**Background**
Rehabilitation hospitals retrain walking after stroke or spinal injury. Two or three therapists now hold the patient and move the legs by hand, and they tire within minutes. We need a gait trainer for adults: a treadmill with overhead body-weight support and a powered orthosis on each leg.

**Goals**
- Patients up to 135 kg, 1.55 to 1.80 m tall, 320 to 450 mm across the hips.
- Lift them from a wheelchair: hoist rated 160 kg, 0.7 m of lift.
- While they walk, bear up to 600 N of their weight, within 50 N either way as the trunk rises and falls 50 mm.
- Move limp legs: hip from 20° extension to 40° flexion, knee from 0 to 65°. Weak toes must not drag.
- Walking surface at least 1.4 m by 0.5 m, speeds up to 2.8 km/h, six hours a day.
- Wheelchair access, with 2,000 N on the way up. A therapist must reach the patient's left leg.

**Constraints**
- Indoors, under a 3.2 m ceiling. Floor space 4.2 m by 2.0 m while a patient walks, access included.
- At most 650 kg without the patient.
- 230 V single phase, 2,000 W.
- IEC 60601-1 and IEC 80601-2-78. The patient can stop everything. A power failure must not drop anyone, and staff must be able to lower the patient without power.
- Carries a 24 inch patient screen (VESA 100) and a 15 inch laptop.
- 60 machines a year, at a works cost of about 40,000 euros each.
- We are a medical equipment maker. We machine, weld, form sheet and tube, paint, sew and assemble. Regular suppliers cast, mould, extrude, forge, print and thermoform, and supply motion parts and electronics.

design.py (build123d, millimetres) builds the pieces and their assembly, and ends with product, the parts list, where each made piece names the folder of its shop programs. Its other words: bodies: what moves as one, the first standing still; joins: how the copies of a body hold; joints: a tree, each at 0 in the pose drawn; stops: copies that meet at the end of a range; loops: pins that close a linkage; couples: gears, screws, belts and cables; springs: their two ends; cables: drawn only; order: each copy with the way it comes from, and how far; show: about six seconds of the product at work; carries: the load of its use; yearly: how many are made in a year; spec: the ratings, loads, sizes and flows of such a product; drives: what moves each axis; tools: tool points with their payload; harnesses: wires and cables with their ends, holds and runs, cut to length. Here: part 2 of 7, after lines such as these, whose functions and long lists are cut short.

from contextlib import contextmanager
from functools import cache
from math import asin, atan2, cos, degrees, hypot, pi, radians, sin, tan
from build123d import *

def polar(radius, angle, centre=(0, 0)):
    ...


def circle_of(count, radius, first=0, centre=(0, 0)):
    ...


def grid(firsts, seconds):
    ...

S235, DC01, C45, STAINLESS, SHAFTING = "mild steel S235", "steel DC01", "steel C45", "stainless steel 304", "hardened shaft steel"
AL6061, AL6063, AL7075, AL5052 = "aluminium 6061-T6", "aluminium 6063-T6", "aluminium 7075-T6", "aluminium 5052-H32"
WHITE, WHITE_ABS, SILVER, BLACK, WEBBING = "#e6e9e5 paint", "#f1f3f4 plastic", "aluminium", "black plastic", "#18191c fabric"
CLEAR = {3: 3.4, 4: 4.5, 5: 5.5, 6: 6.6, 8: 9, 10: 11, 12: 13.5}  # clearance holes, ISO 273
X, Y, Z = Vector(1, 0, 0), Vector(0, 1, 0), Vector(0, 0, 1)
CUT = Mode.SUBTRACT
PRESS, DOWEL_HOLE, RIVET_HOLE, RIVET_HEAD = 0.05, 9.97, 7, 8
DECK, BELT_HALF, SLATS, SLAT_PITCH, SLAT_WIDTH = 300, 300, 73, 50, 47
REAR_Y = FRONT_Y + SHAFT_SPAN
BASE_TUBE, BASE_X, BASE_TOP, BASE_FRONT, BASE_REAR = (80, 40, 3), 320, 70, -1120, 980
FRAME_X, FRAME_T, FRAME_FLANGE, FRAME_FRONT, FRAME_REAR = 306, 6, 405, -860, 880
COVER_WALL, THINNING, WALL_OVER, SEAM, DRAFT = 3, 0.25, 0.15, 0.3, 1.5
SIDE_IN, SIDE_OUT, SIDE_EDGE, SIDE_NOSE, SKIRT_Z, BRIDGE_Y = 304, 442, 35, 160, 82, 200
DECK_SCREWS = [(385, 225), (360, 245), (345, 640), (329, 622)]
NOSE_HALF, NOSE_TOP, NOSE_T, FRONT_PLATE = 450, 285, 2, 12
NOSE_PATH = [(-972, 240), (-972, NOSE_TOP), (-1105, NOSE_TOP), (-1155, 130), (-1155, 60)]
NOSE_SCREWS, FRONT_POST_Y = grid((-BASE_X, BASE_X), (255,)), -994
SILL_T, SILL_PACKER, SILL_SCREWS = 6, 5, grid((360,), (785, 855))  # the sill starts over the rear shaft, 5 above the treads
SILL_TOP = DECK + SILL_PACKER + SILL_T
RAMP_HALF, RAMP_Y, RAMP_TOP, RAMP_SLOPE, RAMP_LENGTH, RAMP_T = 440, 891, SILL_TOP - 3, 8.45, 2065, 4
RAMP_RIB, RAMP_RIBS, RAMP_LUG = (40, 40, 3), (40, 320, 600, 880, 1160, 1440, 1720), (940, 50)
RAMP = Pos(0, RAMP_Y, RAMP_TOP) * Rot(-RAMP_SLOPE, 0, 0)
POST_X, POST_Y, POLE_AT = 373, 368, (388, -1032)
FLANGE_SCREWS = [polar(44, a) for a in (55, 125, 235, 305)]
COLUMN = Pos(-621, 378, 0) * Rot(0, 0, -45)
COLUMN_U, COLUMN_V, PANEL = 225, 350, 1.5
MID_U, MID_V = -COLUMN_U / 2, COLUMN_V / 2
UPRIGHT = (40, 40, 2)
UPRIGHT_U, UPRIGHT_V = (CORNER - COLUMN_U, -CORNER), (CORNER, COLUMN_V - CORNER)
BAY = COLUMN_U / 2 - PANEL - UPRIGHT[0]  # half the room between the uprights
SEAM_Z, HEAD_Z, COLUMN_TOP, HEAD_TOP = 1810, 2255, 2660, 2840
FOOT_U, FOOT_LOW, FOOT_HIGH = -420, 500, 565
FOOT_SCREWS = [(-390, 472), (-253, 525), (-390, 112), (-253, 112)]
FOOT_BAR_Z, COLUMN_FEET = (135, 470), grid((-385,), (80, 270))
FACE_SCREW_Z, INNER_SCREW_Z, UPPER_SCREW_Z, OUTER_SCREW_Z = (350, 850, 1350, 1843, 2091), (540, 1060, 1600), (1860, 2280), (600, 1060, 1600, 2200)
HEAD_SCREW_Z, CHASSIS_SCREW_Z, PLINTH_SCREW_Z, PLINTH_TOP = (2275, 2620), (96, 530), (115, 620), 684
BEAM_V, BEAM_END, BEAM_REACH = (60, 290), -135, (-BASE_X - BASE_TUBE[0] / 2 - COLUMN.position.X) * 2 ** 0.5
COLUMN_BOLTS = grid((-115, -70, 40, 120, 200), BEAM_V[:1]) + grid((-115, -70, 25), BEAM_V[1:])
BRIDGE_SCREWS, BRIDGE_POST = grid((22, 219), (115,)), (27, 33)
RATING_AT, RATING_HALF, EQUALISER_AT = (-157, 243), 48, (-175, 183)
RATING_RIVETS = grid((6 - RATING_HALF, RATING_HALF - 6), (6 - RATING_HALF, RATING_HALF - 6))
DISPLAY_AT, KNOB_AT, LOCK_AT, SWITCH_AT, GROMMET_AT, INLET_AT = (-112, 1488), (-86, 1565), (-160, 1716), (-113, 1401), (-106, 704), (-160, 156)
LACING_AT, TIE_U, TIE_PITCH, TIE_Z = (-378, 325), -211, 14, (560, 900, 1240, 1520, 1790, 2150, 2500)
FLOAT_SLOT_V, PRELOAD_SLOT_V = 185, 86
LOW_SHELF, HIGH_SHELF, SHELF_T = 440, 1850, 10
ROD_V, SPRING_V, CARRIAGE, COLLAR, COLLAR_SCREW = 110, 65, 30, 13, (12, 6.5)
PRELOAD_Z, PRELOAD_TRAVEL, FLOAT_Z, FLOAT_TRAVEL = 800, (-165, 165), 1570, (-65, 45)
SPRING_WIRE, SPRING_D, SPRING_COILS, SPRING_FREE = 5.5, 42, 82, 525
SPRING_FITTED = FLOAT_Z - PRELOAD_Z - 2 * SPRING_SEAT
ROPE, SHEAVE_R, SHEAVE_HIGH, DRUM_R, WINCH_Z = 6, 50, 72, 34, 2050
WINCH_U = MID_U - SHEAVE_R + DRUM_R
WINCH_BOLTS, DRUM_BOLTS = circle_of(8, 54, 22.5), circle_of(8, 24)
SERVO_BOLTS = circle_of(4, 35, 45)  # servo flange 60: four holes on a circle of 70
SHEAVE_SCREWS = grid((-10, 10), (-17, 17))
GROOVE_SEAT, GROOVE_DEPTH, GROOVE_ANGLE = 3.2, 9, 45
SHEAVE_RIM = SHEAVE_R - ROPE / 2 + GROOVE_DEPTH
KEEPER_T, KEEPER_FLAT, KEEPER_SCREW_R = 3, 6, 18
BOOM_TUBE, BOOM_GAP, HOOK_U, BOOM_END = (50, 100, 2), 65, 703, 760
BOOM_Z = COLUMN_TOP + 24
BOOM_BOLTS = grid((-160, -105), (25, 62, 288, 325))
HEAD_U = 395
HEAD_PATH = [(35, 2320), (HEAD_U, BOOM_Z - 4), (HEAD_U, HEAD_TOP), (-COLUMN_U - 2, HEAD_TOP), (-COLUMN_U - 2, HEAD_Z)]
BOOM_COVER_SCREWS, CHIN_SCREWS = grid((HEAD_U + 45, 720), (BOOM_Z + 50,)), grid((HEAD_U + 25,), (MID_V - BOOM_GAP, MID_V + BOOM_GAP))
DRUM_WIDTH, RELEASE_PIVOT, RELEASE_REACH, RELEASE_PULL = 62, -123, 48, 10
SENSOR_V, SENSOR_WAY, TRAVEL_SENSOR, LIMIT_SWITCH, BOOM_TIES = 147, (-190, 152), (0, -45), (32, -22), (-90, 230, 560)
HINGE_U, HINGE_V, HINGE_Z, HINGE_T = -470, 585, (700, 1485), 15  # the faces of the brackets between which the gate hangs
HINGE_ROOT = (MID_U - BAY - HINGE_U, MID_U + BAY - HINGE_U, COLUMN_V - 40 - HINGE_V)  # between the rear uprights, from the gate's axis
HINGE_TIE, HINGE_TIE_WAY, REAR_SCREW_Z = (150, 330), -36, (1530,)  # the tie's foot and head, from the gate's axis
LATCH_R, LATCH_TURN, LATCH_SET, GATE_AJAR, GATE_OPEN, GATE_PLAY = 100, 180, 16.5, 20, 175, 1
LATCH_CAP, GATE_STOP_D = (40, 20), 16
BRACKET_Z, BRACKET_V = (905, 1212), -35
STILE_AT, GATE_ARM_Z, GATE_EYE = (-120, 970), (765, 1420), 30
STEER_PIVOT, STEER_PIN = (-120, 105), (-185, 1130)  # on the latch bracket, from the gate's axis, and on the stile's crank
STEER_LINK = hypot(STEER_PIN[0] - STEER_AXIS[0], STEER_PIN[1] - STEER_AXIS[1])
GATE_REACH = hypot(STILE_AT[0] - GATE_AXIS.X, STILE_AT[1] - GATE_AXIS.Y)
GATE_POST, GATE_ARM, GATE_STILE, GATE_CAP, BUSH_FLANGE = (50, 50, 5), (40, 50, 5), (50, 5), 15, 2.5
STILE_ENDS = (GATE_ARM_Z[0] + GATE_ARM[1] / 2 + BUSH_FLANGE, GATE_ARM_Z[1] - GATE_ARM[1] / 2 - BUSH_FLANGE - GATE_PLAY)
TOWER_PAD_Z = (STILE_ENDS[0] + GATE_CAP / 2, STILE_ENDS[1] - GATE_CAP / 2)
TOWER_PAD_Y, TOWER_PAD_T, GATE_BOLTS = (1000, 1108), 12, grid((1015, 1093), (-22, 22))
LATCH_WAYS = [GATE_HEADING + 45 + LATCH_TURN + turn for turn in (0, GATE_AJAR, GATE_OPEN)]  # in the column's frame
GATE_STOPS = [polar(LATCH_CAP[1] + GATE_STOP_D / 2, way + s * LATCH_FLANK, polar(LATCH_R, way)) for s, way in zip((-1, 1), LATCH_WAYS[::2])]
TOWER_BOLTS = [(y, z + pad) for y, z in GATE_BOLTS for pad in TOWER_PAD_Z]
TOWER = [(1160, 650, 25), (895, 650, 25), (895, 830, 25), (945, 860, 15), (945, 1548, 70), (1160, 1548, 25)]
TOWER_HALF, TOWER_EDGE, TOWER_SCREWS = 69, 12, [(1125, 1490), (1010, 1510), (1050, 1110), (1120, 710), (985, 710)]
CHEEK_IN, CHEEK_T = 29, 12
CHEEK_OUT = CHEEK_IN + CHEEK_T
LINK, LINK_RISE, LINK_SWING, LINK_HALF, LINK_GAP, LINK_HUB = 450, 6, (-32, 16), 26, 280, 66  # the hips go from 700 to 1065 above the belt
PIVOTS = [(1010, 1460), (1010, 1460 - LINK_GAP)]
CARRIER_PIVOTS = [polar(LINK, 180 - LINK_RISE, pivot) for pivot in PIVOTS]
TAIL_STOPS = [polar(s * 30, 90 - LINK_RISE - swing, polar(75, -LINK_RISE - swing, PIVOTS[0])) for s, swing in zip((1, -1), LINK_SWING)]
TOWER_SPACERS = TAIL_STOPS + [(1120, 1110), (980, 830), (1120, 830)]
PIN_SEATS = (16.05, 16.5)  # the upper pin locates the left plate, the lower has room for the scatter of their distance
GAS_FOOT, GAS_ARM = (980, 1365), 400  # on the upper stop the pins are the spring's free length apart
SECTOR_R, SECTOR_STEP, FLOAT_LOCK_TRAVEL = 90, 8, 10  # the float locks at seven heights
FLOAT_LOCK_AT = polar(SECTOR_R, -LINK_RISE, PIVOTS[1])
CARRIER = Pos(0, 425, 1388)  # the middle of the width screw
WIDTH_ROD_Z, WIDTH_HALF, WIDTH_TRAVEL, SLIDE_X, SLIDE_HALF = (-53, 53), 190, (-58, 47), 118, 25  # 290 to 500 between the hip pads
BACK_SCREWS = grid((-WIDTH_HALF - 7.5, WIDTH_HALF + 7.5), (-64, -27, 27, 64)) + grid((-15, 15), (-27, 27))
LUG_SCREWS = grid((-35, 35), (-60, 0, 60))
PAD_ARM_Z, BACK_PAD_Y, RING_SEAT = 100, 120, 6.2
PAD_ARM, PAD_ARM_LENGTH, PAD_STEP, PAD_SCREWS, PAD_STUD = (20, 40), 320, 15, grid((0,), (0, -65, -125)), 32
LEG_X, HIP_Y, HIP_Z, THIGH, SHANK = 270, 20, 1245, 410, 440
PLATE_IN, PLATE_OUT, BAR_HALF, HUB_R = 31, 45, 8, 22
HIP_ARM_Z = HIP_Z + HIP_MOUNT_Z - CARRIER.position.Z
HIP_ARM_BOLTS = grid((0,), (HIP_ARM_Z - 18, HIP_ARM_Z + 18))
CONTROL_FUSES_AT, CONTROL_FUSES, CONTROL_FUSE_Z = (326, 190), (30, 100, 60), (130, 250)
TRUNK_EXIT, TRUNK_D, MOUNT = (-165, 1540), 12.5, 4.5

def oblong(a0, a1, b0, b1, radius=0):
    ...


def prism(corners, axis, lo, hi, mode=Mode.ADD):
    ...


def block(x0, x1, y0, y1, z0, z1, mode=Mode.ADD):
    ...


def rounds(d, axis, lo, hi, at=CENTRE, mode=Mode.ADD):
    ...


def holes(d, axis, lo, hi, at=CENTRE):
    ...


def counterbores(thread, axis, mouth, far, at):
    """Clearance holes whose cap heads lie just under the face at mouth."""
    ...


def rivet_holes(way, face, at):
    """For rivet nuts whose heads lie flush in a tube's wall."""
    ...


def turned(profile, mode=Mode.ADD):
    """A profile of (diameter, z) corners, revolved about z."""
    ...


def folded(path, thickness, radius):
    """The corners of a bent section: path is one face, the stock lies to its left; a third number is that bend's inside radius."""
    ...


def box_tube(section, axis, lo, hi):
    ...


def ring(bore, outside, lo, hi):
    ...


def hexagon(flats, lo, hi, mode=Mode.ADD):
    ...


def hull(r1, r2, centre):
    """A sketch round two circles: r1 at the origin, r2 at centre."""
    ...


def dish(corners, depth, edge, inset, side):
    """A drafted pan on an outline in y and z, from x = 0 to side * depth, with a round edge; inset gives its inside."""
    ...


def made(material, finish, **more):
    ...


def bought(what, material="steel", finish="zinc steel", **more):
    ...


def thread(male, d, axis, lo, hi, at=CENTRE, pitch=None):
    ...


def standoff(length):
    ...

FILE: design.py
@made(AL5052, WHITE)
def make_front_cover():
    with BuildPart() as part:
        prism(folded(NOSE_PATH, NOSE_T, 2), "x", NOSE_T - NOSE_HALF, NOSE_HALF - NOSE_T)
        holes(6.6, "z", NOSE_TOP - NOSE_T, NOSE_TOP, [(POLE_AT[0] + x, POLE_AT[1] + y) for x, y in FLANGE_SCREWS])
        holes(30, "z", NOSE_TOP - NOSE_T, NOSE_TOP, [POLE_AT])
        holes(5.5, "y", -980, -970, NOSE_SCREWS)
    return part.part


@made(AL5052, WHITE)
def make_front_cover_end():
    with BuildPart() as part:
        prism([(y, z, 4) for y, z in NOSE_PATH[1:]] + [(NOSE_PATH[0][0], NOSE_PATH[-1][1], 4)], "x", 0, NOSE_T)
    return part.part


@made(S235, WHITE)
def make_rear_sill():
    with BuildPart() as part:
        prism(folded([(RAMP_Y - 2, 250), (RAMP_Y - 2, SILL_TOP), (REAR_Y, SILL_TOP)], SILL_T, 8), "x", -FRAME_FLANGE, FRAME_FLANGE)
        holes(CLEAR[5], "z", DECK, SILL_TOP, [(s * x, y) for s in (-1, 1) for x, y in SILL_SCREWS])
    return part.part


@made(AL5052, WHITE)
def make_sill_packer():
    with BuildPart() as part:
        prism(oblong(-45, 45, REAR_Y, FRAME_REAR - 6, 3), "z", 0, SILL_PACKER)
        holes(CLEAR[5], "z", 0, SILL_PACKER, [(0, y) for _, y in SILL_SCREWS])
    return part.part


@made(AL5052, SILVER)
def make_ramp_plate():
    """Drawn level, with its walking face at z = 0; its skirts are cut to the floor."""
    slope = radians(RAMP_SLOPE)
    with BuildPart() as part:
        prism(folded([(RAMP_HALF, -DECK), (RAMP_HALF, 0), (-RAMP_HALF, 0), (-RAMP_HALF, -DECK)], RAMP_T, 6), "y", 0, RAMP_LENGTH)
        toe, height = RAMP_LENGTH - 190, RAMP_TOP
        heel = (height * sin(slope), -height * cos(slope))
        prism([(0, -30), heel, (toe, toe * tan(slope) - height / cos(slope)), (toe, -400), (0, -400)], "x", -RAMP_HALF, RAMP_HALF, CUT)
        for s in (-1, 1):
            block(s * (RAMP_HALF - 14), s * RAMP_HALF, toe, RAMP_LENGTH, -400, 0, CUT)
        lug = (RAMP.inverse() * Pos(0, *RAMP_LUG)).position
        holes(10, "x", -RAMP_HALF, RAMP_HALF, [(lug.Y, lug.Z)])
    return part.part


@made(AL6063, SILVER)
def make_ramp_rib():
    with BuildPart() as part:
        box_tube(RAMP_RIB, "x", 15 - RAMP_HALF, RAMP_HALF - 15)
    return part.part


@made("rubber EPDM", "#7d807e rubber")
def make_ramp_mat():
    with BuildPart() as part:
        block(35 - RAMP_HALF, RAMP_HALF - 35, 0, RAMP_LENGTH, 0, 2)
    return part.part


@made("PVC", BLACK)
def make_ramp_kerb():
    with BuildPart() as part:
        prism(oblong(-10, 10, 0, 15, 2), "y", 0, RAMP_LENGTH)
    return part.part


# ---------------------------------------------------------------- column
def bridge_beam(v):
    reach = BEAM_REACH - v
    with BuildPart() as part:
        box_tube(BASE_TUBE, "x", BEAM_END, reach + 40)
        prism([(reach + 50, -50), (reach + 50, 50), (reach - 50, 50)], "z", -20, 20, CUT)
        holes(20, "z", -20, 20, [(u, 0) for u, at in COLUMN_BOLTS if at == v])
    return part.part


@bought("weld-in spacer sleeve 13.5 x 20 x 40", finish="grey steel", grams=53)
def make_crush_sleeve():
    with BuildPart() as part:
        ring(CLEAR[12], 19.9, -20, 20)
    return part.part


@made(S235, WHITE)
def make_long_bridge_beam():
    return bridge_beam(BEAM_V[0])


@made(S235, WHITE)
def make_short_bridge_beam():
    return bridge_beam(BEAM_V[1])


@made(S235, WHITE)
def make_column_base():
    back = COLUMN_V - PANEL
    with BuildPart() as part:
        prism([(FOOT_U + PANEL, PANEL), (0, PANEL), (0, 3), (232, 3), (232, 100), (45, 260), (45, 320), (10, back), (FOOT_U + PANEL, back)], "z", -12, 0)
        holes(CLEAR[12], "z", -12, 0, COLUMN_BOLTS)
        holes(12, "z", -12, 0, COLUMN_FEET)
        holes(8, "z", -12, 0, [(MID_U, MID_V)])
        for u in (-345, -315, -285, -255):  # air for the electrics
            prism(oblong(u - 5, u + 5, 30, COLUMN_V - 30, 5), "z", -12, 0, CUT)
    return part.part


def upright(s):
    """Drilled on its +x face and on its face toward s * y."""
    with BuildPart() as part:
        box_tube(UPRIGHT, "z", SKIRT_Z, COLUMN_TOP)
        rivet_holes("+y" if s > 0 else "-y", s * 20, grid((0,), FACE_SCREW_Z + HEAD_SCREW_Z + PLINTH_SCREW_Z + REAR_SCREW_Z))
        rivet_holes("+x", 20, grid((0,), sorted({*INNER_SCREW_Z, *UPPER_SCREW_Z, *OUTER_SCREW_Z, *CHASSIS_SCREW_Z, *CONTROL_FUSE_Z})))
    return part.part


@made(S235, WHITE)
def make_left_upright():
    return upright(1)


@made(S235, WHITE)
def make_right_upright():
    return upright(-1)


@made(S235, WHITE)
def make_low_shelf():
    with BuildPart() as part:
        block(-BAY, BAY, 8 - MID_V, MID_V - 8, -SHELF_T, 0)
        prism(oblong(-12, BAY + 20, -12, 12, 12), "z", -SHELF_T, 0, CUT)  # the preload screw slides in sideways
        holes(CLEAR[5], "z", -SHELF_T, 0, SERVO_BOLTS)
        holes(6, "z", -SHELF_T, 0, grid((-28, 28), (-ROD_V, ROD_V)))
    return part.part


@made(S235, WHITE)
def make_high_shelf():
    with BuildPart() as part:
        block(-BAY, BAY, 8 - MID_V, MID_V - 8, 0, SHELF_T)
        for u in (-SHEAVE_R, SHEAVE_R):
            prism(oblong(u - 10, u + 10, -22, 22, 10), "z", 0, SHELF_T, CUT)
        holes(6, "z", 0, SHELF_T, grid((-28, 28), (-ROD_V, ROD_V)))
        holes(18, "z", 0, SHELF_T, [TRAVEL_SENSOR])
    return part.part


@made(S235, WHITE)
def make_winch_plate():
    foot = HIGH_SHELF + SHELF_T - WINCH_Z
    with BuildPart() as part:
        prism([(-55, foot), (70, foot), (70, 70, 20), (-70, 70, 20), (-70, -70, 20)], "y", 0, 10)
        holes(90.4, "y", 0, 10)
        holes(6, "y", 0, 10, WINCH_BOLTS)
    return part.part


def head_plate(tapped):
    with BuildPart() as part:
        prism(oblong(PANEL - COLUMN_U, 24, PANEL, COLUMN_V - PANEL, 5), "z", 0, 12)
        holes(12 if tapped else CLEAR[12], "z", 0, 12, BOOM_BOLTS)
        holes(24, "z", 0, 12, [(MID_U + SHEAVE_R, MID_V)])
        holes(26 if tapped else 20, "z", 0, 12, [SENSOR_WAY])
        if tapped:  # room for the heads of the sheave block's screws
            prism(oblong(MID_U + 2 * SHEAVE_R - 19, 40, MID_V - 26, MID_V + 26, 6), "z", 0, 12, CUT)
        else:
            holes(CLEAR[6], "z", 0, 12, [(MID_U + 2 * SHEAVE_R + u, MID_V + v) for u, v in SHEAVE_SCREWS])
    return part.part


@made(S235, WHITE)
def make_column_top():
    return head_plate(True)


@made(S235, WHITE)
def make_boom_flange():
    return head_plate(False)


@made(S235, WHITE)
def make_hinge_bracket():
    """Its origin is on the gate's axis."""
    outer, inner, root = HINGE_ROOT
    with BuildPart() as part:
        prism([(outer, root), (inner, root), (inner, root + 58, 15), (-8, 38, 24), (-38, -8, 24), (255, root + 48, 30), (outer, root + 48, 6)], "z", 0, HINGE_T)
        holes(20, "z", 0, HINGE_T)
    return part.part


@made(S235, WHITE)
def make_latch_bracket():
    """The lower hinge bracket. Its quadrant has latch holes for shut, ajar and open, and a stop at either end; its horn carries the steering link."""
    (outer, inner, root), rim, (u, v) = HINGE_ROOT, LATCH_R + 24, STEER_PIVOT
    with BuildPart() as part:
        prism([(outer, root), (inner, root), (inner, root + 58, 15), (rim + 6, -45, 60), (rim - 6, 92, 20), (0, 30, 60), (u - 22, v + 45, 22), (8 - rim, -rim, 100),
               (75, -rim, 100), (255, root + 48, 30), (outer, root + 48, 6)], "z", 0, HINGE_T)
        holes(20, "z", 0, HINGE_T)
        holes(12, "z", 0, HINGE_T, [STEER_PIVOT])
        holes(12.2, "z", 0, HINGE_T, [polar(LATCH_R, way) for way in LATCH_WAYS])
        holes(GATE_STOP_D - 0.03, "z", 0, HINGE_T, GATE_STOPS)
    return part.part


@made(S235, WHITE)
def make_hinge_tie():
    """Hangs the latch bracket, which bears the gate's weight, from the root of the hinge bracket."""
    (foot, head), (low, high) = HINGE_TIE, HINGE_Z
    with BuildPart() as part:
        prism([(foot - 10, low), (foot + 10, low), (head + 10, high), (head - 10, high)], "y", -3, 3)
    return part.part


@made(S235, WHITE)
def make_tie_bar():
    return slotted_bar(PANEL + UPRIGHT[0])


@made(S235, WHITE)
def make_lacing_bar():
    return slotted_bar(PANEL + 5)


def slotted_bar(inset):
    with BuildPart() as part:
        block(-3, 0, inset, COLUMN_V - inset, -14, 14)
        with Locations((0, MID_V, 0)), GridLocations(0, TIE_PITCH, 1, 18):
            Box(8, 6, 12, mode=CUT)
    return part.part


@made(S235, WHITE)
def make_bracket_rung():
    with BuildPart() as part:
        block(-BAY, BAY, 0, 8, -20, 20)
        holes(6, "y", 0, 8, grid((-28, 28), (0,)))
    return part.part


def foot_outline(inset):
    return [(FOOT_U + inset, SKIRT_Z), (-COLUMN_U - 0.5, SKIRT_Z), (-COLUMN_U - 0.5, FOOT_HIGH - 1.1 * inset), (FOOT_U + inset, FOOT_LOW - 0.8 * inset, 4)]


@made(S235, WHITE)
def make_foot_frame():
    with BuildPart() as part:
        prism(foot_outline(PANEL), "y", 0, 5)
        prism(oblong(-375, -270, 135, 450, 15), "y", 0, 5, CUT)
        holes(5, "y", 0, 5, FOOT_SCREWS)
    return part.part


@made(S235, WHITE)
def make_foot_bar():
    with BuildPart() as part:
        block(0, 6, PANEL + 5, COLUMN_V - PANEL - 5, -15, 15)
        holes(5, "x", 0, 6, grid((40, COLUMN_V - 40), (0,)))
    return part.part


@made(S235, WHITE)
def make_bridge_lug():
    with BuildPart() as part:
        block(8, 232, 3, 9, SKIRT_Z, SKIRT_Z + 50)
        holes(5, "y", 3, 9, BRIDGE_SCREWS)
    return part.part


@made(S235, WHITE)
def make_bridge_post():
    with BuildPart() as part:
        rounds(12, "z", SKIRT_Z, DECK - 3)
        holes(5, "z", DECK - 18, DECK)
    return part.part


@made(S235, WHITE)
def make_bridge_cover():
    """The deck between column and belt, with a skirt at the front and one behind the column."""
    def local(x, y):
        return tuple((COLUMN.inverse() * Pos(x, y)).position)[:2]
    crease = (COLUMN.position.Y - BRIDGE_Y - 1) * 2 ** 0.5
    behind = (6 - SIDE_OUT - COLUMN.position.X) * 2 ** 0.5 - COLUMN_V - 1
    with BuildPart(mode=Mode.PRIVATE) as skirt:
        prism(folded([(10 - SIDE_OUT, DECK), (-SIDE_OUT, DECK), (-SIDE_OUT, SKIRT_Z + 2)], 3, 3), "y", 705, FRAME_REAR)
    with BuildPart() as part:
        prism([(1, 6), (crease + 6, 6), local(-SIDE_IN, BRIDGE_Y + 1), local(-SIDE_IN, FRAME_REAR), local(6 - SIDE_OUT, FRAME_REAR),
               (behind, COLUMN_V + 1), (1, COLUMN_V + 1)], "z", DECK - 3, DECK)
        prism(folded([(10, DECK), (0, DECK), (0, SKIRT_Z)], 3, 3), "x", 1, crease)
        add(COLUMN.inverse() * skirt.part)
        holes(6.6, "z", DECK - 3, DECK, [local(-x, y) for x, y in DECK_SCREWS + SILL_SCREWS])
        holes(8, "z", DECK - 3, DECK, [local(x - POST_X, POST_Y + y) for x, y in FLANGE_SCREWS])
        holes(24, "z", DECK - 3, DECK, [local(-POST_X, POST_Y)])
        holes(6.6, "z", DECK - 3, DECK, [BRIDGE_POST])
        holes(CLEAR[5], "y", 0, 3, BRIDGE_SCREWS)
    return part.part


@made(DC01, WHITE)
def make_front_panel():
    with BuildPart() as part:
        block(-COLUMN_U, 0, 0, PANEL, SKIRT_Z, COLUMN_TOP)
        holes(5.5, "y", 0, PANEL, grid(UPRIGHT_U, FACE_SCREW_Z + HEAD_SCREW_Z))
        holes(CLEAR[6], "y", 0, PANEL, grid((MID_U - 28, MID_U + 28), BRACKET_Z))
        for (u, z), wide, high in ((DISPLAY_AT, 82, 65), (SWITCH_AT, 13, 19.4), (INLET_AT, 32, 25)):
            block(u - wide / 2, u + wide / 2, 0, PANEL, z - high / 2, z + high / 2, CUT)
        for at, d in ((KNOB_AT, 22.3), (LOCK_AT, 22.3), (GROMMET_AT, 22), (EQUALISER_AT, 6.4)):
            holes(d, "y", 0, PANEL, [at])
        holes(3, "y", 0, PANEL, [(RATING_AT[0] + u, RATING_AT[1] + z) for u, z in RATING_RIVETS])
    return part.part


@made(AL5052, SILVER)
def make_rating_plate():
    with BuildPart() as part:
        prism(oblong(-RATING_HALF, RATING_HALF, -RATING_HALF, RATING_HALF, 3), "y", -1, 0)
        holes(3.2, "y", -1, 0, RATING_RIVETS)
    return part.part


@bought("grooved drive rivet 3 x 2.5, round head", "stainless steel", "chrome", grams=0.3)
def make_plate_rivet():
    with BuildPart() as part:
        turned([(0, 1.6), (5.4, 1.6, 1.4), (5.4, 0), (3 + PRESS, 0), (3 + PRESS, -2.5), (0, -2.5)])
    return part.part


@bought("potential equalisation pin DIN 42801, M6 x 10", "brass", "chrome", grams=10, threads=thread(True, 6, "z", 0, -10))
def make_equalising_pin():  # the paint is masked round it
    with BuildPart() as part:
        turned([(0, -10), (6, -10), (6, 18, 2), (0, 18)])
        hexagon(12, 0, 3)
    return part.part


@made(AL5052, WHITE)
def make_rear_panel():
    with BuildPart() as part:
        block(-COLUMN_U, 0, -PANEL, 0, HINGE_Z[1] + HINGE_T + 1, COLUMN_TOP)
        holes(5.5, "y", -PANEL, 0, grid(UPRIGHT_U, REAR_SCREW_Z + FACE_SCREW_Z[3:] + HEAD_SCREW_Z))
        holes(22, "y", -PANEL, 0, [TRUNK_EXIT])
        prism(oblong(WINCH_U - 11, WINCH_U + 11, WINCH_Z - 9, WINCH_Z + 12, 3), "y", -PANEL, 0, CUT)  # brake release
    return part.part


@made(AL5052, WHITE)
def make_hinge_panel():  # closes the column between the gate's brackets
    with BuildPart() as part:
        block(-COLUMN_U, 0, -PANEL, 0, HINGE_Z[0] + 1, HINGE_Z[1] - 1)
        holes(5.5, "y", -PANEL, 0, grid(UPRIGHT_U, FACE_SCREW_Z[1:3]))
    return part.part


@made(DC01, WHITE)
def make_rear_plinth():
    with BuildPart() as part:
        block(-COLUMN_U, 0, -PANEL, 0, SKIRT_Z, PLINTH_TOP)
        holes(5.5, "y", -PANEL, 0, grid(UPRIGHT_U, PLINTH_SCREW_Z))
    return part.part


@made(AL5052, WHITE)
def make_inner_panel():
    with BuildPart() as part:
        block(-PANEL, 0, PANEL, COLUMN_V - PANEL, DECK - 20, SEAM_Z - 1)
        holes(5.5, "x", -PANEL, 0, grid(UPRIGHT_V, INNER_SCREW_Z))
        for v, z0, z1 in ((FLOAT_SLOT_V, 1488, 1633), (PRELOAD_SLOT_V, 628, 972)):  # the pointers for travel and unloading run here
            prism(oblong(v - 3.5, v + 3.5, z0, z1, 3.5), "x", -PANEL, 0, CUT)
        with Locations(*[(0, PRELOAD_SLOT_V + 16, PRELOAD_Z + 30 * k) for k in range(-5, 6)]):
            Box(0.6, 16, 0.3, mode=CUT)
    return part.part


@made(AL5052, WHITE)
def make_upper_panel():
    with BuildPart() as part:
        block(-PANEL, 0, PANEL, COLUMN_V - PANEL, SEAM_Z + 1, 2400)
        holes(5.5, "x", -PANEL, 0, grid(UPRIGHT_V, UPPER_SCREW_Z))
    return part.part


@made(AL5052, WHITE)
def make_outer_panel():
    with BuildPart() as part:
        block(0, PANEL, PANEL, COLUMN_V - PANEL, FOOT_HIGH + 0.5, HEAD_Z - 1)
        holes(5.5, "x", 0, PANEL, grid(UPRIGHT_V, OUTER_SCREW_Z))
    return part.part


@made(DC01, WHITE)
def make_foot_panel():
    with BuildPart() as part:
        prism(foot_outline(0), "y", 0, PANEL)
        holes(5.5, "y", 0, PANEL, FOOT_SCREWS)
    return part.part


@made(DC01, WHITE)
def make_foot_hood():
    with BuildPart() as part:
        prism(folded([(-COLUMN_U - 1, FOOT_HIGH), (FOOT_U, FOOT_LOW), (FOOT_U, SKIRT_Z)], PANEL, 2), "y", PANEL, COLUMN_V - PANEL)
        holes(5.5, "x", FOOT_U, FOOT_U + PANEL, grid((40, COLUMN_V - 40), FOOT_BAR_Z))
        for v, z in grid((65, 175, 285), (170, 185, 200, 370, 385, 400, 415, 430, 445)):  # air comes in here and through the base, and leaves above
            prism(oblong(v - 45, v + 45, z - 2, z + 2, 2), "x", FOOT_U, FOOT_U + PANEL, CUT)
    return part.part


@made(AL5052, WHITE)
def make_head_side():
    with BuildPart() as part:
        prism([(35, HEAD_Z, 10)] + [(u, z, 4) for u, z in HEAD_PATH], "y", 0, 2)
        holes(5.5, "y", 0, 2, grid(UPRIGHT_U, HEAD_SCREW_Z))
    return part.part


@made(AL5052, WHITE)
def make_head_hood():
    with BuildPart() as part:
        prism(folded([(HEAD_U, BOOM_Z), *HEAD_PATH[2:]], 2, 2), "y", 0, COLUMN_V)
        block(HEAD_U - 5, HEAD_U + 5, MID_V - BOOM_GAP - 28, MID_V + BOOM_GAP + 28, BOOM_Z, BOOM_Z + 136, CUT)
    return part.part


@made(AL5052, WHITE)
def make_head_chin():
    """The slope under the boom; its lip is screwed up into the boom's tubes."""
    with BuildPart() as part:
        prism(folded([(2, 2320), HEAD_PATH[0], (HEAD_U + 2, BOOM_Z - 2), (HEAD_U + 40, BOOM_Z - 2)], 2, 2), "y", 0.5, COLUMN_V - 0.5)
        for v0, v1 in ((0, MID_V - BOOM_GAP - 25), (MID_V + BOOM_GAP + 25, COLUMN_V)):
            prism([(HEAD_U - 3, BOOM_Z - 14), (HEAD_U - 17, BOOM_Z), (HEAD_U + 45, BOOM_Z + 5), (HEAD_U + 45, BOOM_Z - 14)], "y", v0, v1, CUT)
        holes(5.5, "z", BOOM_Z - 2, BOOM_Z, CHIN_SCREWS)
    return part.part


@made(S235, WHITE)
def make_boom_tube():
    with BuildPart() as part:
        box_tube(BOOM_TUBE, "x", 15 - COLUMN_U, BOOM_END)
        for way, face in (("-y", -25), ("+y", 25)):
            rivet_holes(way, face, [(u, 0) for u, _ in BOOM_COVER_SCREWS])
        rivet_holes("-z", -50, [(CHIN_SCREWS[0][0], 0)])
    return part.part


@made(S235, WHITE)
def make_boom_tip():
    with BuildPart() as part:
        prism(oblong(-130, BOOM_END - HOOK_U, -75, 75, 8), "z", -10, 0)
        holes(20, "z", -10, 0)
        holes(18, "z", -10, 0, [LIMIT_SWITCH])
        holes(CLEAR[6], "z", -10, 0, [(u - SHEAVE_R, v) for u, v in SHEAVE_SCREWS])
    return part.part


@bought("polished rope fairlead 14 x 20, pressed in", "stainless steel", "chrome", grams=20)
def make_rope_fairlead():
    with BuildPart() as part:
        turned([(14, 3, 2.5), (28, 3), (28, 0), (20 + PRESS, 0), (20 + PRESS, -10), (14, -10, 2.5)])
    return part.part


@made(AL5052, WHITE)
def make_boom_cover():
    half = BOOM_GAP + BOOM_TUBE[0] / 2 + PANEL
    with BuildPart() as part:
        prism(folded([(half, 0), (half, 135), (-half, 135), (-half, 0)], PANEL, 2), "x", HEAD_U - 25, BOOM_END)
        prism(folded([(BOOM_END + 5, 0), (BOOM_END + 5, 135), (BOOM_END - 5, 135)], PANEL, 2), "y", 4 - half, half - 4)
        holes(5.5, "y", -half, half, [(u, z - BOOM_Z) for u, z in BOOM_COVER_SCREWS])
    return part.part


# ---------------------------------------------------------------- weight support
@made(SHAFTING, "bright steel")
def make_guide_rod():
    with BuildPart() as part:
        rounds(16, "z", 0, HIGH_SHELF - LOW_SHELF - 4)
    return part.part


@bought("flanged shaft support 16 with set screw, bolts 56 apart", "aluminium", SILVER, grams=70, threads=thread(False, 6, "y", -18, -8, [(0, 17)]))
def make_rod_support():
    with BuildPart() as part:
        prism(oblong(-36, 36, -18, 18, 8), "z", 0, 8)
        rounds(36, "z", 0, 26)
        holes(16, "z", 0, 26)
        holes(6.6, "z", 0, 8, grid((-28, 28), (0,)))
        holes(6, "y", -18, 0, [(0, 17)])
    return part.part


@bought("one-piece clamp collar 16 x 34 x 13, screw M5, holds 5 kN", finish="blackened steel", grams=62, threads=thread(False, 5, "y", -0.75, -10, [COLLAR_SCREW]))
def make_stop_collar():
    with BuildPart() as part:
        ring(16, 34, 0, COLLAR)
        block(0, 17, -0.75, 0.75, 0, COLLAR, CUT)
        holes(5, "y", -17, 0, [COLLAR_SCREW])
        holes(CLEAR[5], "y", 0, 17, [COLLAR_SCREW])
        holes(8.7, "y", 4, 17, [COLLAR_SCREW])
    return part.part


def plain_bush(bore, outside, length):
    with BuildPart() as part:
        ring(bore + 0.06, outside + PRESS, -length / 2, length / 2)
    return part.part


@bought("sintered bronze bush 16 x 20 x 30", "bronze", "bronze", grams=25)
def make_carriage_bush():
    return plain_bush(16, 20, CARRIAGE)


def carriage(pointer_v):
    half = CARRIAGE / 2
    prism(oblong(-30, 30, -ROD_V - 20, ROD_V + 20, 8), "z", -half, half)
    holes(20, "z", -half, half, grid((0,), (-ROD_V, ROD_V)))
    holes(8, "z", -half, half, grid((0,), (-SPRING_V, SPRING_V)))
    holes(5.1, "x", 18, 30, [(pointer_v - MID_V, 0)])


@made(AL6061, SILVER)
def make_preload_plate():
    with BuildPart() as part:
        carriage(PRELOAD_SLOT_V)
        holes(28.5, "z", -15, 15)
        holes(5, "z", -15, 1, circle_of(4, 19, 45))
    return part.part


@made(AL6061, SILVER)
def make_pulley_plate():
    with BuildPart() as part:
        carriage(FLOAT_SLOT_V)
        holes(CLEAR[6], "z", -15, 15, SHEAVE_SCREWS)
    return part.part


@made(STAINLESS, "bright steel")
def make_pointer():
    with BuildPart() as part:
        rounds(5, "x", 18, 2 - MID_U)
    return part.part


@bought("spring anchor eye M8", grams=40, threads=thread(True, 8, "z", 0, -16))
def make_spring_anchor():
    with BuildPart() as part:
        turned([(0, -16), (8, -16), (8, 0), (30, 0), (30, 8), (0, 8)])
        prism(oblong(-15.2, 15.2, 4, 34, 8), "x", -3, 3)
        holes(10.1, "x", -3, 3, [(0, 20)])
    return part.part


@made("spring steel", "blackened steel")
def make_unloading_spring():  # 2.3 N/mm; drawn as its envelope, without the hooks that hang in the anchors' eyes
    with BuildPart() as part:
        ring(SPRING_D - 2 * SPRING_WIRE, SPRING_D, 0, SPRING_FITTED)
    return part.part


PRELOAD_UNIT = "ball screw actuator 16 x 5: servo motor 48 V 400 W 1.27 N m with encoder, thrust bearing and 1.5 N m brake"


@bought(PRELOAD_UNIT, finish="black paint", grams=1900, threads=thread(False, 5, "z", 0, -12, SERVO_BOLTS))
def make_preload_motor():
    with BuildPart() as part:
        prism(oblong(-30, 30, -30, 30, 4), "z", -160, 0)
        holes(12, "z", -40, 0)
        holes(5, "z", -12, 0, SERVO_BOLTS)
    return part.part


@bought(PRELOAD_UNIT, finish="bright steel", grams=920, threads=thread(True, 16, "z", 20, 580, pitch=5))
def make_preload_screw():
    with BuildPart() as part:
        turned([(0, -40), (12, -40), (12, 20), (16, 20), (16, 580), (0, 580)])
    return part.part


@bought(PRELOAD_UNIT, finish="grey steel", grams=220, threads=thread(False, 16, "z", -35, 10, pitch=5))
def make_preload_nut():
    with BuildPart() as part:
        turned([(16, -35), (28, -35), (28, 0), (48, 0), (48, 10), (16, 10)])
        holes(5.5, "z", 0, 10, circle_of(4, 19, 45))
    return part.part


def sheave_block(tapped):
    with BuildPart() as part:
        block(-25, 25, -25, 25, 0, SHEAVE_HIGH + 25)
        prism(oblong(-11, 10, 14, 120, 5.5), "x", -25, 25, CUT)
        holes(16.05, "y", 0, 25, [(0, SHEAVE_HIGH)])
        holes(12 if tapped else 16.05, "y", -25, 0, [(0, SHEAVE_HIGH)])
        holes(5, "y", -25, 0, [polar(KEEPER_SCREW_R, a, (0, SHEAVE_HIGH)) for a in (90, 0 if tapped else 180)])
        holes(6, "z", 0, 20, SHEAVE_SCREWS)
    return part.part


@made(AL6061, SILVER)
def make_sheave_block():
    return sheave_block(True)


@made(AL6061, SILVER)
def make_load_pin_block():
    return sheave_block(False)

@made(STAINLESS, "bright steel")
def make_rope_keeper():
    """Its lip stands 1.5 over the sheave's rim, in the middle of the rope's wrap. On the head sheave its foot lies in the load pin's slot."""
    face, lip = -25 - KEEPER_T, SHEAVE_RIM + 1.5 + KEEPER_T
    with BuildPart() as part:
        prism(folded([(18, lip), (face, lip), (face, KEEPER_FLAT)], KEEPER_T, 3), "x", -20, 20)
        holes(CLEAR[5], "y", face, -25, [polar(KEEPER_SCREW_R, a) for a in (45, 135)])
    return part.part


@made("acetal (POM)", "white plastic")
def make_sheave():
    flank, rim = radians(GROOVE_ANGLE / 2), 2 * SHEAVE_RIM
    apex = SHEAVE_R - ROPE / 2 + GROOVE_SEAT - GROOVE_SEAT / sin(flank)
    mouth = (SHEAVE_RIM - apex) * tan(flank)
    with BuildPart() as part:
        turned([(28, -10), (34, -10), (38, -8), (rim, -8), (rim, -mouth, 1), (2 * apex, 0, GROOVE_SEAT), (rim, mouth, 1), (rim, 8), (38, 8), (34, 10), (28, 10),
                (28, 2.5), (25, 2.5), (25, -2.5), (28, -2.5)])
    return part.part


@bought("sealed ball bearing 16 x 28 x 7, 2 kN static", finish="bright steel", grams=16)
def make_sheave_bearing():
    """Two in each sheave, sunk by 0.5 so that only the acetal hub can touch the cheeks; drawn as one ring."""
    return plain_bush(16, 28, 7)


def shoulder_screw(d, length, size, stub):  # head and fit to ISO 7379, lengths to order
    with BuildPart() as part:
        turned([(0, 10), (1.5 * d, 10), (1.5 * d, 0), (d, 0), (d, -length), (size, -length), (size, 1 - length - stub), (size - 2, -length - stub), (0, -length - stub)])
        hexagon(d / 2, 0.3 * d, d, CUT)
    return part.part


@bought("shoulder screw 16 x 36, M12 x 14, thread lock", finish="blackened steel", grams=105, threads=thread(True, 12, "z", -36, -50))
def make_sheave_axle():
    return shoulder_screw(16, 36, 12, 14)


@bought("load pin 16 x 58, 5 kN, with a keeper slot square to its measuring axis, amplifier 24 V and M8 socket", "stainless steel", "bright steel", grams=125)
def make_load_pin():
    """The head sheave's axle: it measures along its own y, which the keeper holds on the resultant of the rope's pull."""
    with BuildPart() as part:
        turned([(0, 10), (24, 10), (24, 0), (16, 0), (16, -57), (14, -58), (0, -58)])
        block(-8, 8, -8, -KEEPER_FLAT, -50 - KEEPER_T - 0.2, -49.8, CUT)
    return part.part


def barrel_sensor(length):
    with BuildPart() as part:
        turned([(0, 0), (17, 0), (18, 0.5), (18, length - 6), (14, length - 6), (14, length), (0, length)])
    return part.part


@bought("laser distance sensor M18x1, 50 to 400 mm, 24 V 1 W, M8 socket", "brass", "chrome", grams=60, threads=thread(True, 18, "z", 0, 44, pitch=1))
def make_travel_sensor():
    """Looks down on the pulley plate, so that the winch keeps it in its travel."""
    return barrel_sensor(50)


@bought("inductive limit switch M18x1, flush, range 12 mm, normally closed, 24 V 0.3 W, M8 socket", "brass", "chrome", grams=45, threads=thread(True, 18, "z", 0, 29, pitch=1))
def make_limit_switch():
    """Ends the lift when the striker disc comes near."""
    return barrel_sensor(35)


@bought("thin nut M18x1", "brass", "chrome", grams=7, threads=thread(False, 18, "z", 0, 4, pitch=1))
def make_sensor_nut():
    with BuildPart() as part:
        hexagon(24, 0, 4)
        holes(18, "z", 0, 4)
    return part.part


WINCH_UNIT = ("servo actuator 48 V 400 W, strain wave gear size 25 100:1, output 67 N m rated, 157 N m peak, with output bearing, encoder, "
              "a power-off brake that holds 150 N m at the output, its sprung hand release, and a centrifugal brake that limits lowering to 20 rpm")


@bought(WINCH_UNIT, finish="black paint", grams=3900)
def make_winch_motor():
    with BuildPart() as part:
        turned([(0, -115), (90, -115), (90, -10), (122, -10), (122, 0), (90, 0), (90, 10), (70, 10), (70, -10), (0, -10)])
        holes(6.6, "z", -10, 0, WINCH_BOLTS)
        for s in (-1, 1):
            block(s * 8.1, s * 14, -8, 8, RELEASE_PIVOT - 7, -115)
        holes(6.05, "x", -14, 14, [(0, RELEASE_PIVOT)])
    return part.part


@bought(WINCH_UNIT, finish="bright steel", grams=650, threads=thread(False, 6, "z", 14, 0, DRUM_BOLTS))
def make_winch_output():
    with BuildPart() as part:
        turned([(0, -10), (70, -10), (70, 14), (30, 14), (30, 17), (0, 17)])
        holes(6, "z", 0, 14, DRUM_BOLTS)
    return part.part


@bought(WINCH_UNIT, grams=90, threads=thread(False, 8, "y", -6, 6, [(0, -RELEASE_REACH)]))
def make_brake_release():
    with BuildPart() as part:
        prism(oblong(-6, 6, -RELEASE_REACH - 12, 6, 4), "x", -8, 8)
        rounds(6, "x", -14, 14)
        holes(8, "y", -6, 6, [(0, -RELEASE_REACH)])
    return part.part


@bought("gear lever handle 10 x 330, M8 x 12, with a red ball knob 35, thread lock", finish="#d8231c paint", grams=220, threads=thread(True, 8, "z", 0, -12))
def make_lowering_handle():
    """Emergency lowering: while it is pulled away from the column the winch's brake is off, with or without power."""
    with BuildPart() as part:
        turned([(0, -12), (8, -12), (8, 0), (10, 0), (10, 320), (0, 320)])
        with Locations((0, 0, 330)):
            Sphere(17.5)
    return part.part


@made(AL6061, SILVER)
def make_winch_drum():
    """Nine turns in one layer; three stay on at the lowest hook."""
    barrel, flange = 2 * DRUM_R - ROPE, DRUM_WIDTH - 4
    with BuildPart() as part:
        turned([(30.05, 0), (100, 0), (100, 4), (barrel, 4), (barrel, flange), (100, flange), (100, DRUM_WIDTH), (30.05, DRUM_WIDTH)])
        holes(6.6, "z", 0, DRUM_WIDTH, DRUM_BOLTS)
        holes(7, "z", flange, DRUM_WIDTH, [(43, 0)])  # the rope ends in a spliced stopper behind this hole
    return part.part


# ---------------------------------------------------------------- gate, parallelogram and pelvis carrier
@made(S235, WHITE)
def make_gate_post():
    with BuildPart() as part:
        box_tube(GATE_POST, "z", HINGE_Z[0] + BUSH_FLANGE + GATE_CAP, HINGE_Z[1] - BUSH_FLANGE - GATE_PLAY - GATE_CAP)
    return part.part


@made(S235, WHITE)
def make_gate_latch_cap():
    with BuildPart() as part:
        extrude(hull(*LATCH_CAP, polar(LATCH_R, LATCH_TURN)), amount=GATE_CAP, dir=Z)
        holes(12, "z", 0, GATE_CAP)
        holes(20, "z", 0, GATE_CAP, [polar(LATCH_R, LATCH_TURN)])
    return part.part


@made(S235, WHITE)
def make_gate_top_cap():
    with BuildPart() as part:
        prism(oblong(-32, 32, -32, 32, 8), "z", 0, GATE_CAP)
        holes(12, "z", 0, GATE_CAP)
    return part.part


@made(S235, WHITE)
def make_gate_arm():
    with BuildPart() as part:
        box_tube(GATE_ARM, "x", GATE_POST[0] / 2, GATE_REACH - GATE_EYE)
        holes(6, "z", -25, 0, [(80, 0)])  # vent
    return part.part


@made(S235, WHITE)
def make_gate_eye():
    """Closes an arm's end and holds the bush in which the stile turns."""
    half, top = GATE_ARM[0] / 2, GATE_ARM[1] / 2
    with BuildPart() as part:
        prism([(-GATE_EYE, -half), (half, -half, half), (half, half, half), (-GATE_EYE, half)], "z", -top, top)
        holes(20, "z", -top, top)
        holes(26, "z", -top, top - HINGE_T)
    return part.part


def stile_plate(*rear):
    """Closes an end of the stile and reaches through the tower's cover to a pad."""
    (x, y), face, front, back = STILE_AT, -CHEEK_OUT - TOWER_PAD_T, TOWER_PAD_Y[0] + 4, TOWER_PAD_Y[1] - 4
    prism([(x - 31, y - 31, 30), (x + 31, y - 31, 30), (x + 31, front, 12), (face, front), (face, back), (x + 40, back, 15), *rear], "z", -GATE_CAP / 2, GATE_CAP / 2)
    holes(12, "z", -GATE_CAP / 2, GATE_CAP / 2, [STILE_AT])


@made(S235, WHITE)
def make_stile_head():
    with BuildPart() as part:
        stile_plate((STILE_AT[0] - 31, STILE_AT[1] + 15, 30))
    return part.part


@made(S235, WHITE)
def make_stile_crank():
    x, y = STEER_PIN
    with BuildPart() as part:
        stile_plate((x - 52, y + 62, 28))
        holes(24.3, "z", -GATE_CAP / 2, GATE_CAP / 2, [STEER_PIN])
    return part.part


@made(S235, WHITE)
def make_crank_post():
    """Reaches down past the lower arm to the steering link."""
    foot, seat = HINGE_Z[0] + HINGE_T + 2 * BUSH_FLANGE + GATE_PLAY, STILE_ENDS[0]
    with BuildPart() as part:
        turned([(0, foot), (28, foot), (36, foot + 30), (36, seat), (24, seat), (24, seat + GATE_CAP - 3), (0, seat + GATE_CAP - 3)])
        holes(12, "z", foot, foot + 24)
    return part.part


@made(S235, WHITE)
def make_tower_pad():
    face = -CHEEK_OUT - TOWER_PAD_T
    with BuildPart() as part:
        prism(oblong(*TOWER_PAD_Y, -35, 35, 5), "x", face, -CHEEK_OUT)
        holes(CLEAR[8], "x", face, -CHEEK_OUT, GATE_BOLTS)
        holes(16, "x", face, -CHEEK_OUT, [(TAIL_STOPS[1][0], TAIL_STOPS[1][1] - TOWER_PAD_Z[1])])  # clears a screw's head
    return part.part


@made(AL6061, WHITE)
def make_steering_link():
    with BuildPart() as part:
        prism(oblong(-20, STEER_LINK + 20, -20, 20, 20), "z", 0, HINGE_T)
        holes(20, "z", 0, HINGE_T, grid((0, STEER_LINK), (0,)))
    return part.part


@made(S235, WHITE)
def make_gate_stile():
    with BuildPart() as part:
        ring(GATE_STILE[0] - 2 * GATE_STILE[1], GATE_STILE[0], STILE_ENDS[0] + GATE_CAP, STILE_ENDS[1] - GATE_CAP)
        holes(6, "y", 0, 25, [(0, 900)])  # vent
    return part.part


@bought("flanged bronze bush 16 x 20 x 17.5, flange 28", "bronze", "bronze", grams=22)
def make_pivot_bush():
    with BuildPart() as part:
        turned([(16.06, -15), (20 + PRESS, -15), (20 + PRESS, 0), (28, 0), (28, BUSH_FLANGE), (16.06, BUSH_FLANGE)])
    return part.part


@bought("shoulder screw 16 x 20, M12 x 15, thread lock", finish="blackened steel", grams=80, threads=thread(True, 12, "z", -20, -35))
def make_gate_pin():
    return shoulder_screw(16, 20, 12, 15)


@bought("shoulder screw 16 x 70, M12 x 12, thread lock", finish="blackened steel", grams=155, threads=thread(True, 12, "z", -70, -82))
def make_link_pin():
    return shoulder_screw(16, 70, 12, 12)


def plunger_body(size, pitch, length, pin, flats, high):
    with BuildPart() as part:
        rounds(size, "z", -length, 0)
        chamfer(part.edges().group_by(Axis.Z)[0], 0.6 * pitch)
        hexagon(flats, 0, high)
        holes(pin + 0.06, "z", -length, high)
    return part.part


def plunger_pin(pin, reach, seat, knob, high):
    low, r = seat + 0.3, knob / 2
    with BuildPart() as part:
        rounds(pin, "z", -reach, low + 1)
        chamfer(part.edges().group_by(Axis.Z)[0], 0.08 * pin)
        with BuildSketch(Plane.XZ):
            with BuildLine():
                neck = Spline((0.62 * r, low), (0.94 * r, low + 0.55 * high), tangents=((-0.1, 1), (1, 0.9)))
                rim = ThreePointArc(neck @ 1, (r, low + 0.65 * high), (0.93 * r, low + 0.76 * high))
                crown = Spline(rim @ 1, (0, low + high), tangents=((-0.6, 0.5), (-1, 0)))
                Polyline(crown @ 1, (0, low), neck @ 0)
            make_face()
        revolve(axis=Axis.Z)
    return part.part


GATE_LATCH = "index plunger M20x1.5, pin 12, travel 12, with rest position"


@bought(GATE_LATCH, grams=66, threads=thread(True, 20, "z", -1, -33, pitch=1.5))
def make_gate_latch():
    return plunger_body(20, 1.5, 33, 12, 22, 10)


@bought(GATE_LATCH, finish=BLACK, grams=66)
def make_gate_latch_pin():
    return plunger_pin(12, 45, 10, 33, 32)


@bought("thin nut ISO 8675 M20x1.5", grams=36, threads=thread(False, 20, "z", 0, 10, pitch=1.5))
def make_latch_nut():
    with BuildPart() as part:
        hexagon(30, 0, 10)
        holes(20, "z", 0, 10)
    return part.part


def tower_cheek(tapped):
    with BuildPart() as part:
        prism([(962, 690, 10), (1143, 690, 10), (1143, 1536, 14), (962, 1536, 60)], "x", 0, CHEEK_T)
        for z0, z1, y0 in ((860, 1080, 995), (1220, 1335, 995)):
            prism(oblong(y0, 1112, z0, z1, 20), "x", 0, CHEEK_T, CUT)
        for pivot, seat in zip(PIVOTS, PIN_SEATS):
            holes(12 if tapped else seat, "x", 0, CHEEK_T, [pivot])
        if tapped:
            holes(8, "x", 0, CHEEK_T, TOWER_BOLTS)
        else:
            holes(16, "x", 0, CHEEK_T, [FLOAT_LOCK_AT])
        holes(CLEAR[8], "x", 0, CHEEK_T, TOWER_SPACERS)
        holes(10 if tapped else 12.05, "x", 0, CHEEK_T, [GAS_FOOT])
        holes(5, "x", 0, CHEEK_T, TOWER_SCREWS)
    return part.part


@made(AL7075, SILVER)
def make_right_tower_cheek():
    return tower_cheek(True)


@made(AL6061, SILVER)
def make_left_tower_cheek():
    return tower_cheek(False)


def spacer(d, half, size):
    with BuildPart() as part:
        turned([(0, -half), (d - 1, -half), (d, 0.5 - half), (d, half - 0.5), (d - 1, half), (0, half)])
        for s in (-1, 1):
            holes(size, "z", s * half, s * (half - 3 * size - 1))
    return part.part


@made(C45, "zinc steel")
def make_tower_spacer():
    return spacer(20, CHEEK_IN, 8)


@bought("hexagon standoff M5 x 25, male and female", grams=10, threads=thread(True, 5, "z", 0, -8) + thread(False, 5, "z", 25, 13))
def make_tower_standoff():
    return standoff(TOWER_HALF - COVER_WALL - CHEEK_OUT)


def tower_pan(s, inset):
    return dish(TOWER, TOWER_HALF, TOWER_EDGE, inset, s)


def tower_cover(s):
    with BuildPart() as part:
        add(tower_pan(s, 0))
        add(tower_pan(s, COVER_WALL), mode=CUT)
        split(bisect_by=Plane.YZ.offset(s * SEAM), keep=Keep.TOP if s > 0 else Keep.BOTTOM)
        block(0, s * CHEEK_IN, 930, 1040, 1122, 1550, CUT)  # the links swing in this slot
        block(0, s * 16, 1150, 1170, 1380, 1420, CUT)  # cable way
        holes(5.5, "x", s * 60, s * TOWER_HALF, TOWER_SCREWS)
        if s > 0:
            holes(26, "x", 60, TOWER_HALF, [FLOAT_LOCK_AT])
        for z in TOWER_PAD_Z * (s < 0):
            prism(oblong(TOWER_PAD_Y[0] - 2, TOWER_PAD_Y[1] + 2, z - 37, z + 37, 6), "x", -60, -TOWER_HALF, CUT)
    return part.part


@made("ABS", WHITE_ABS)
def make_left_tower_cover():
    return tower_cover(1)


@made("ABS", WHITE_ABS)
def make_right_tower_cover():
    return tower_cover(-1)


@made(AL6061, WHITE)
def make_upper_link():
    with BuildPart() as part:
        prism([(-LINK - 20, -20, 20), (92, -20, 6), (92, 20, 6), (-LINK - 20, 20, 20)], "x", -LINK_HALF, LINK_HALF)
        rounds(2 * LINK_HUB, "x", -LINK_HALF, LINK_HALF)  # fills the slot between the covers
        block(-LINK_HALF, LINK_HALF, -LINK - 20, 92, -20, LINK_HUB - 2, Mode.INTERSECT)  # a flat for the vise
        fillet([e for e in part.edges().filter_by(Axis.X) if abs(e.center().Z - 20) < 0.01 and abs(e.center().Y) < LINK_HUB], 8.5)
        prism(oblong(-10, 10, -GAS_ARM - 22, -GAS_ARM + 120, 8), "z", -20, 20, CUT)
        prism(oblong(-16, 16, -GAS_ARM + 85, -GAS_ARM + 175, 8), "z", -20, 20, CUT)
        holes(20, "x", -LINK_HALF, LINK_HALF, grid((0, -LINK), (0,)))
        holes(10.05, "x", 0, LINK_HALF, [(-GAS_ARM, 0)])
        holes(8, "x", -LINK_HALF, 0, [(-GAS_ARM, 0)])
    return part.part


@made(AL6061, WHITE)
def make_lower_link():
    """Its tail is a sector with a hole for each height at which the float locks."""
    with BuildPart() as part:
        prism([(-LINK - 16, -16, 16), (20, -16, 30), (66, -62, 15), (SECTOR_R + 12, -62, 25), (SECTOR_R + 12, 38, 12), (55, 38, 15), (25, 16, 30), (-LINK - 16, 16, 16)], "x", -LINK_HALF, LINK_HALF)
        holes(20, "x", -LINK_HALF, LINK_HALF, grid((0, -LINK), (0,)))
        holes(8.2, "x", LINK_HALF - 12, LINK_HALF, [polar(SECTOR_R, a) for a in range(LINK_SWING[0], LINK_SWING[1] + 1, SECTOR_STEP)])
    return part.part


FLOAT_LOCK = "index plunger M16x1.5 with long body, pin 8, travel 10, with rest position"


@bought(FLOAT_LOCK, grams=75, threads=thread(True, 16, "z", 0, -CHEEK_T, pitch=1.5))
def make_float_lock():
    return plunger_body(16, 1.5, CHEEK_T, 8, 19, 38)


@bought(FLOAT_LOCK, finish=BLACK, grams=40)
def make_float_lock_pin():
    return plunger_pin(8, CHEEK_T + FLOAT_LOCK_TRAVEL, 38, 31, 29)


# 2410 N as drawn, on an arm of 100, against the 237 N m of carrier and legs; let down 2% at its valve, it balances them within 35 N over the whole swing.
GAS_SPRING = "gas spring with screwed eyes 14/28, stroke 150, length 420, 2250 N, with a valve to set its force"


@bought(GAS_SPRING, finish="black paint", grams=284)
def make_gas_spring_tube():
    with BuildPart() as part:
        prism([(-11, -11, 11), (11, -11, 11), (11, 22), (-11, 22)], "x", -6, 6)
        rounds(28, "z", 22, 235)
        holes(14.05, "z", 40, 235)
        holes(12.1, "x", -6, 6)
    return part.part


@bought(GAS_SPRING, finish="chrome", grams=298)
def make_gas_spring_rod():
    with BuildPart() as part:
        prism([(-10, 10, 10), (-10, -32), (10, -32), (10, 10, 10)], "x", -6, 6)
        rounds(14, "z", -225, -32)
        holes(10.1, "x", -6, 6)
    return part.part


@bought("shoulder screw 12 x 70, M10 x 12, thread lock", finish="blackened steel", grams=85, threads=thread(True, 10, "z", -70, -82))
def make_gas_spring_pin():
    return shoulder_screw(12, 70, 10, 12)


@bought("shoulder screw 10 x 36, M8 x 14, thread lock", finish="blackened steel", grams=38, threads=thread(True, 8, "z", -36, -50))
def make_gas_rod_pin():
    return shoulder_screw(10, 36, 8, 14)


@bought("spacer sleeve 12.2 x 18 x 22.5", "aluminium", SILVER, grams=7)
def make_gas_spring_spacer():
    with BuildPart() as part:
        ring(12.2, 18, 6.5, CHEEK_IN)
    return part.part


def carrier_lug(tapped):
    (y, top), (_, low) = [(y - CARRIER.position.Y, z - CARRIER.position.Z) for y, z in CARRIER_PIVOTS]
    with BuildPart() as part:
        prism([(45, -72), (y - 15, low - 22, 20), (y + 22, low - 22, 20), (y + 22, top + 22, 20), (y - 15, top + 22, 20), (45, 72)], "x", -6, 6)
        prism(oblong(80, y - 8, -90, 75, 12), "x", -6, 6, CUT)
        for z, seat in zip((top, low), PIN_SEATS):
            holes(12 if tapped else seat, "x", -6, 6, [(y, z)])
        holes(6, "y", 45, 67, [(0, z) for _, z in LUG_SCREWS[:3]])
    return part.part


@made(AL7075, WHITE)
def make_right_carrier_lug():
    return carrier_lug(True)


@made(AL7075, WHITE)
def make_left_carrier_lug():
    return carrier_lug(False)


@made(AL6061, SILVER)
def make_carrier_back():
    with BuildPart() as part:
        block(-WIDTH_HALF - 15, WIDTH_HALF + 15, 30, 45, -72, 72)
        for s in (-1, 1):
            prism(oblong(s * 70, s * 165, -40, 40, 12), "y", 30, 45, CUT)
        holes(CLEAR[6], "y", 30, 45, BACK_SCREWS)
        counterbores(6, "y", 30, 45, LUG_SCREWS)
    return part.part


@made(AL6061, SILVER)
def make_carrier_end():
    with BuildPart() as part:
        prism([(-25, -72, 6), (30, -72), (30, 72), (-25, 72, 6)], "x", -7.5, 7.5)
        holes(14, "x", -7.5, 7.5)
        holes(CLEAR[8], "x", -7.5, 7.5, grid((0,), WIDTH_ROD_Z))
        holes(6, "y", 30, 8, [(0, z) for _, z in BACK_SCREWS[:4]])
    return part.part


@made(AL6061, SILVER)
def make_carrier_middle():
    half = SLIDE_X + WIDTH_TRAVEL[0] - SLIDE_HALF
    with BuildPart() as part:
        block(-half, half, -22, 30, -75, 130)
        holes(20.1, "x", -half, half, grid((0,), (*WIDTH_ROD_Z, 0)))
        with Locations((0, 4, PAD_ARM_Z)):
            Box(PAD_ARM[0] + 0.2, 52, PAD_ARM[1] + 0.2, mode=CUT)
        holes(8, "x", -half, 0, [(0, PAD_ARM_Z)])
        holes(6, "y", 30, 8, BACK_SCREWS[8:])
        holes(5, "z", 130, 114, grid((-24, 24), (18,)))
    return part.part


@made(C45, "bright steel")
def make_width_rod():
    return spacer(20, WIDTH_HALF, 8)


@made(AL7075, SILVER)
def make_width_slide():
    with BuildPart() as part:
        prism(oblong(-20, 20, HIP_ARM_Z - 30, 72, 3), "x", -SLIDE_HALF, SLIDE_HALF)
        holes(23, "x", -SLIDE_HALF, SLIDE_HALF, grid((0,), WIDTH_ROD_Z))
        holes(25, "x", -SLIDE_HALF, SLIDE_HALF)
        holes(6, "y", -20, 0)
        counterbores(10, "x", -SLIDE_HALF, SLIDE_HALF, HIP_ARM_BOLTS)
        holes(14, "x", SLIDE_HALF, SLIDE_HALF - RING_SEAT, HIP_ARM_BOLTS)
    return part.part


@made(AL7075, SILVER)
def make_hip_arm():
    """Reaches from the slide, under the carrier's end, to the hip unit."""
    reach = LEG_X - PLATE_IN - SLIDE_X
    with BuildPart() as part:
        block(SLIDE_HALF, reach, -20, 20, HIP_ARM_Z - 30, HIP_ARM_Z + 30)
        for end, inward in ((SLIDE_HALF, 1), (reach, -1)):
            holes(10, "x", end, end + 28 * inward, HIP_ARM_BOLTS)
            holes(14, "x", end, end + RING_SEAT * inward, HIP_ARM_BOLTS)
    return part.part


@bought("dowel sleeve 14 x 10.5 x 12, hardened", finish="blackened steel", grams=6)
def make_ring_dowel():
    """Round each bolt of the hip arm: the pair carries the hip's torque."""
    with BuildPart() as part:
        ring(10.5, 13.9, -RING_SEAT + 0.2, RING_SEAT - 0.2)
    return part.part


@bought("wrapped bush, PTFE lined, 20 x 23 x 20", finish="grey steel", grams=15)
def make_slide_bush():
    return plain_bush(20, 23, 20)


@bought("wrapped bush, PTFE lined, 12 x 14 x 15", finish="grey steel", grams=5)
def make_width_screw_bush():
    return plain_bush(12, 14, 15)


WIDTH_SCREW = "trapezoidal lead screw Tr16x4, right and left hand, with two bronze nuts"


@bought(WIDTH_SCREW, finish="bright steel", grams=560)
def make_width_screw():
    end = WIDTH_HALF - 0.3
    with BuildPart() as part:
        turned([(0, -235), (12, -235), (12, -end), (16, -end), (16, end), (12, end), (12, 205), (0, 205)])
        block(-6, 6, -6, -5, -235, -210, CUT)
    return part.part


@bought(WIDTH_SCREW, "bronze", "bronze", grams=100)
def make_width_nut():
    return plain_bush(16, 25, 40)
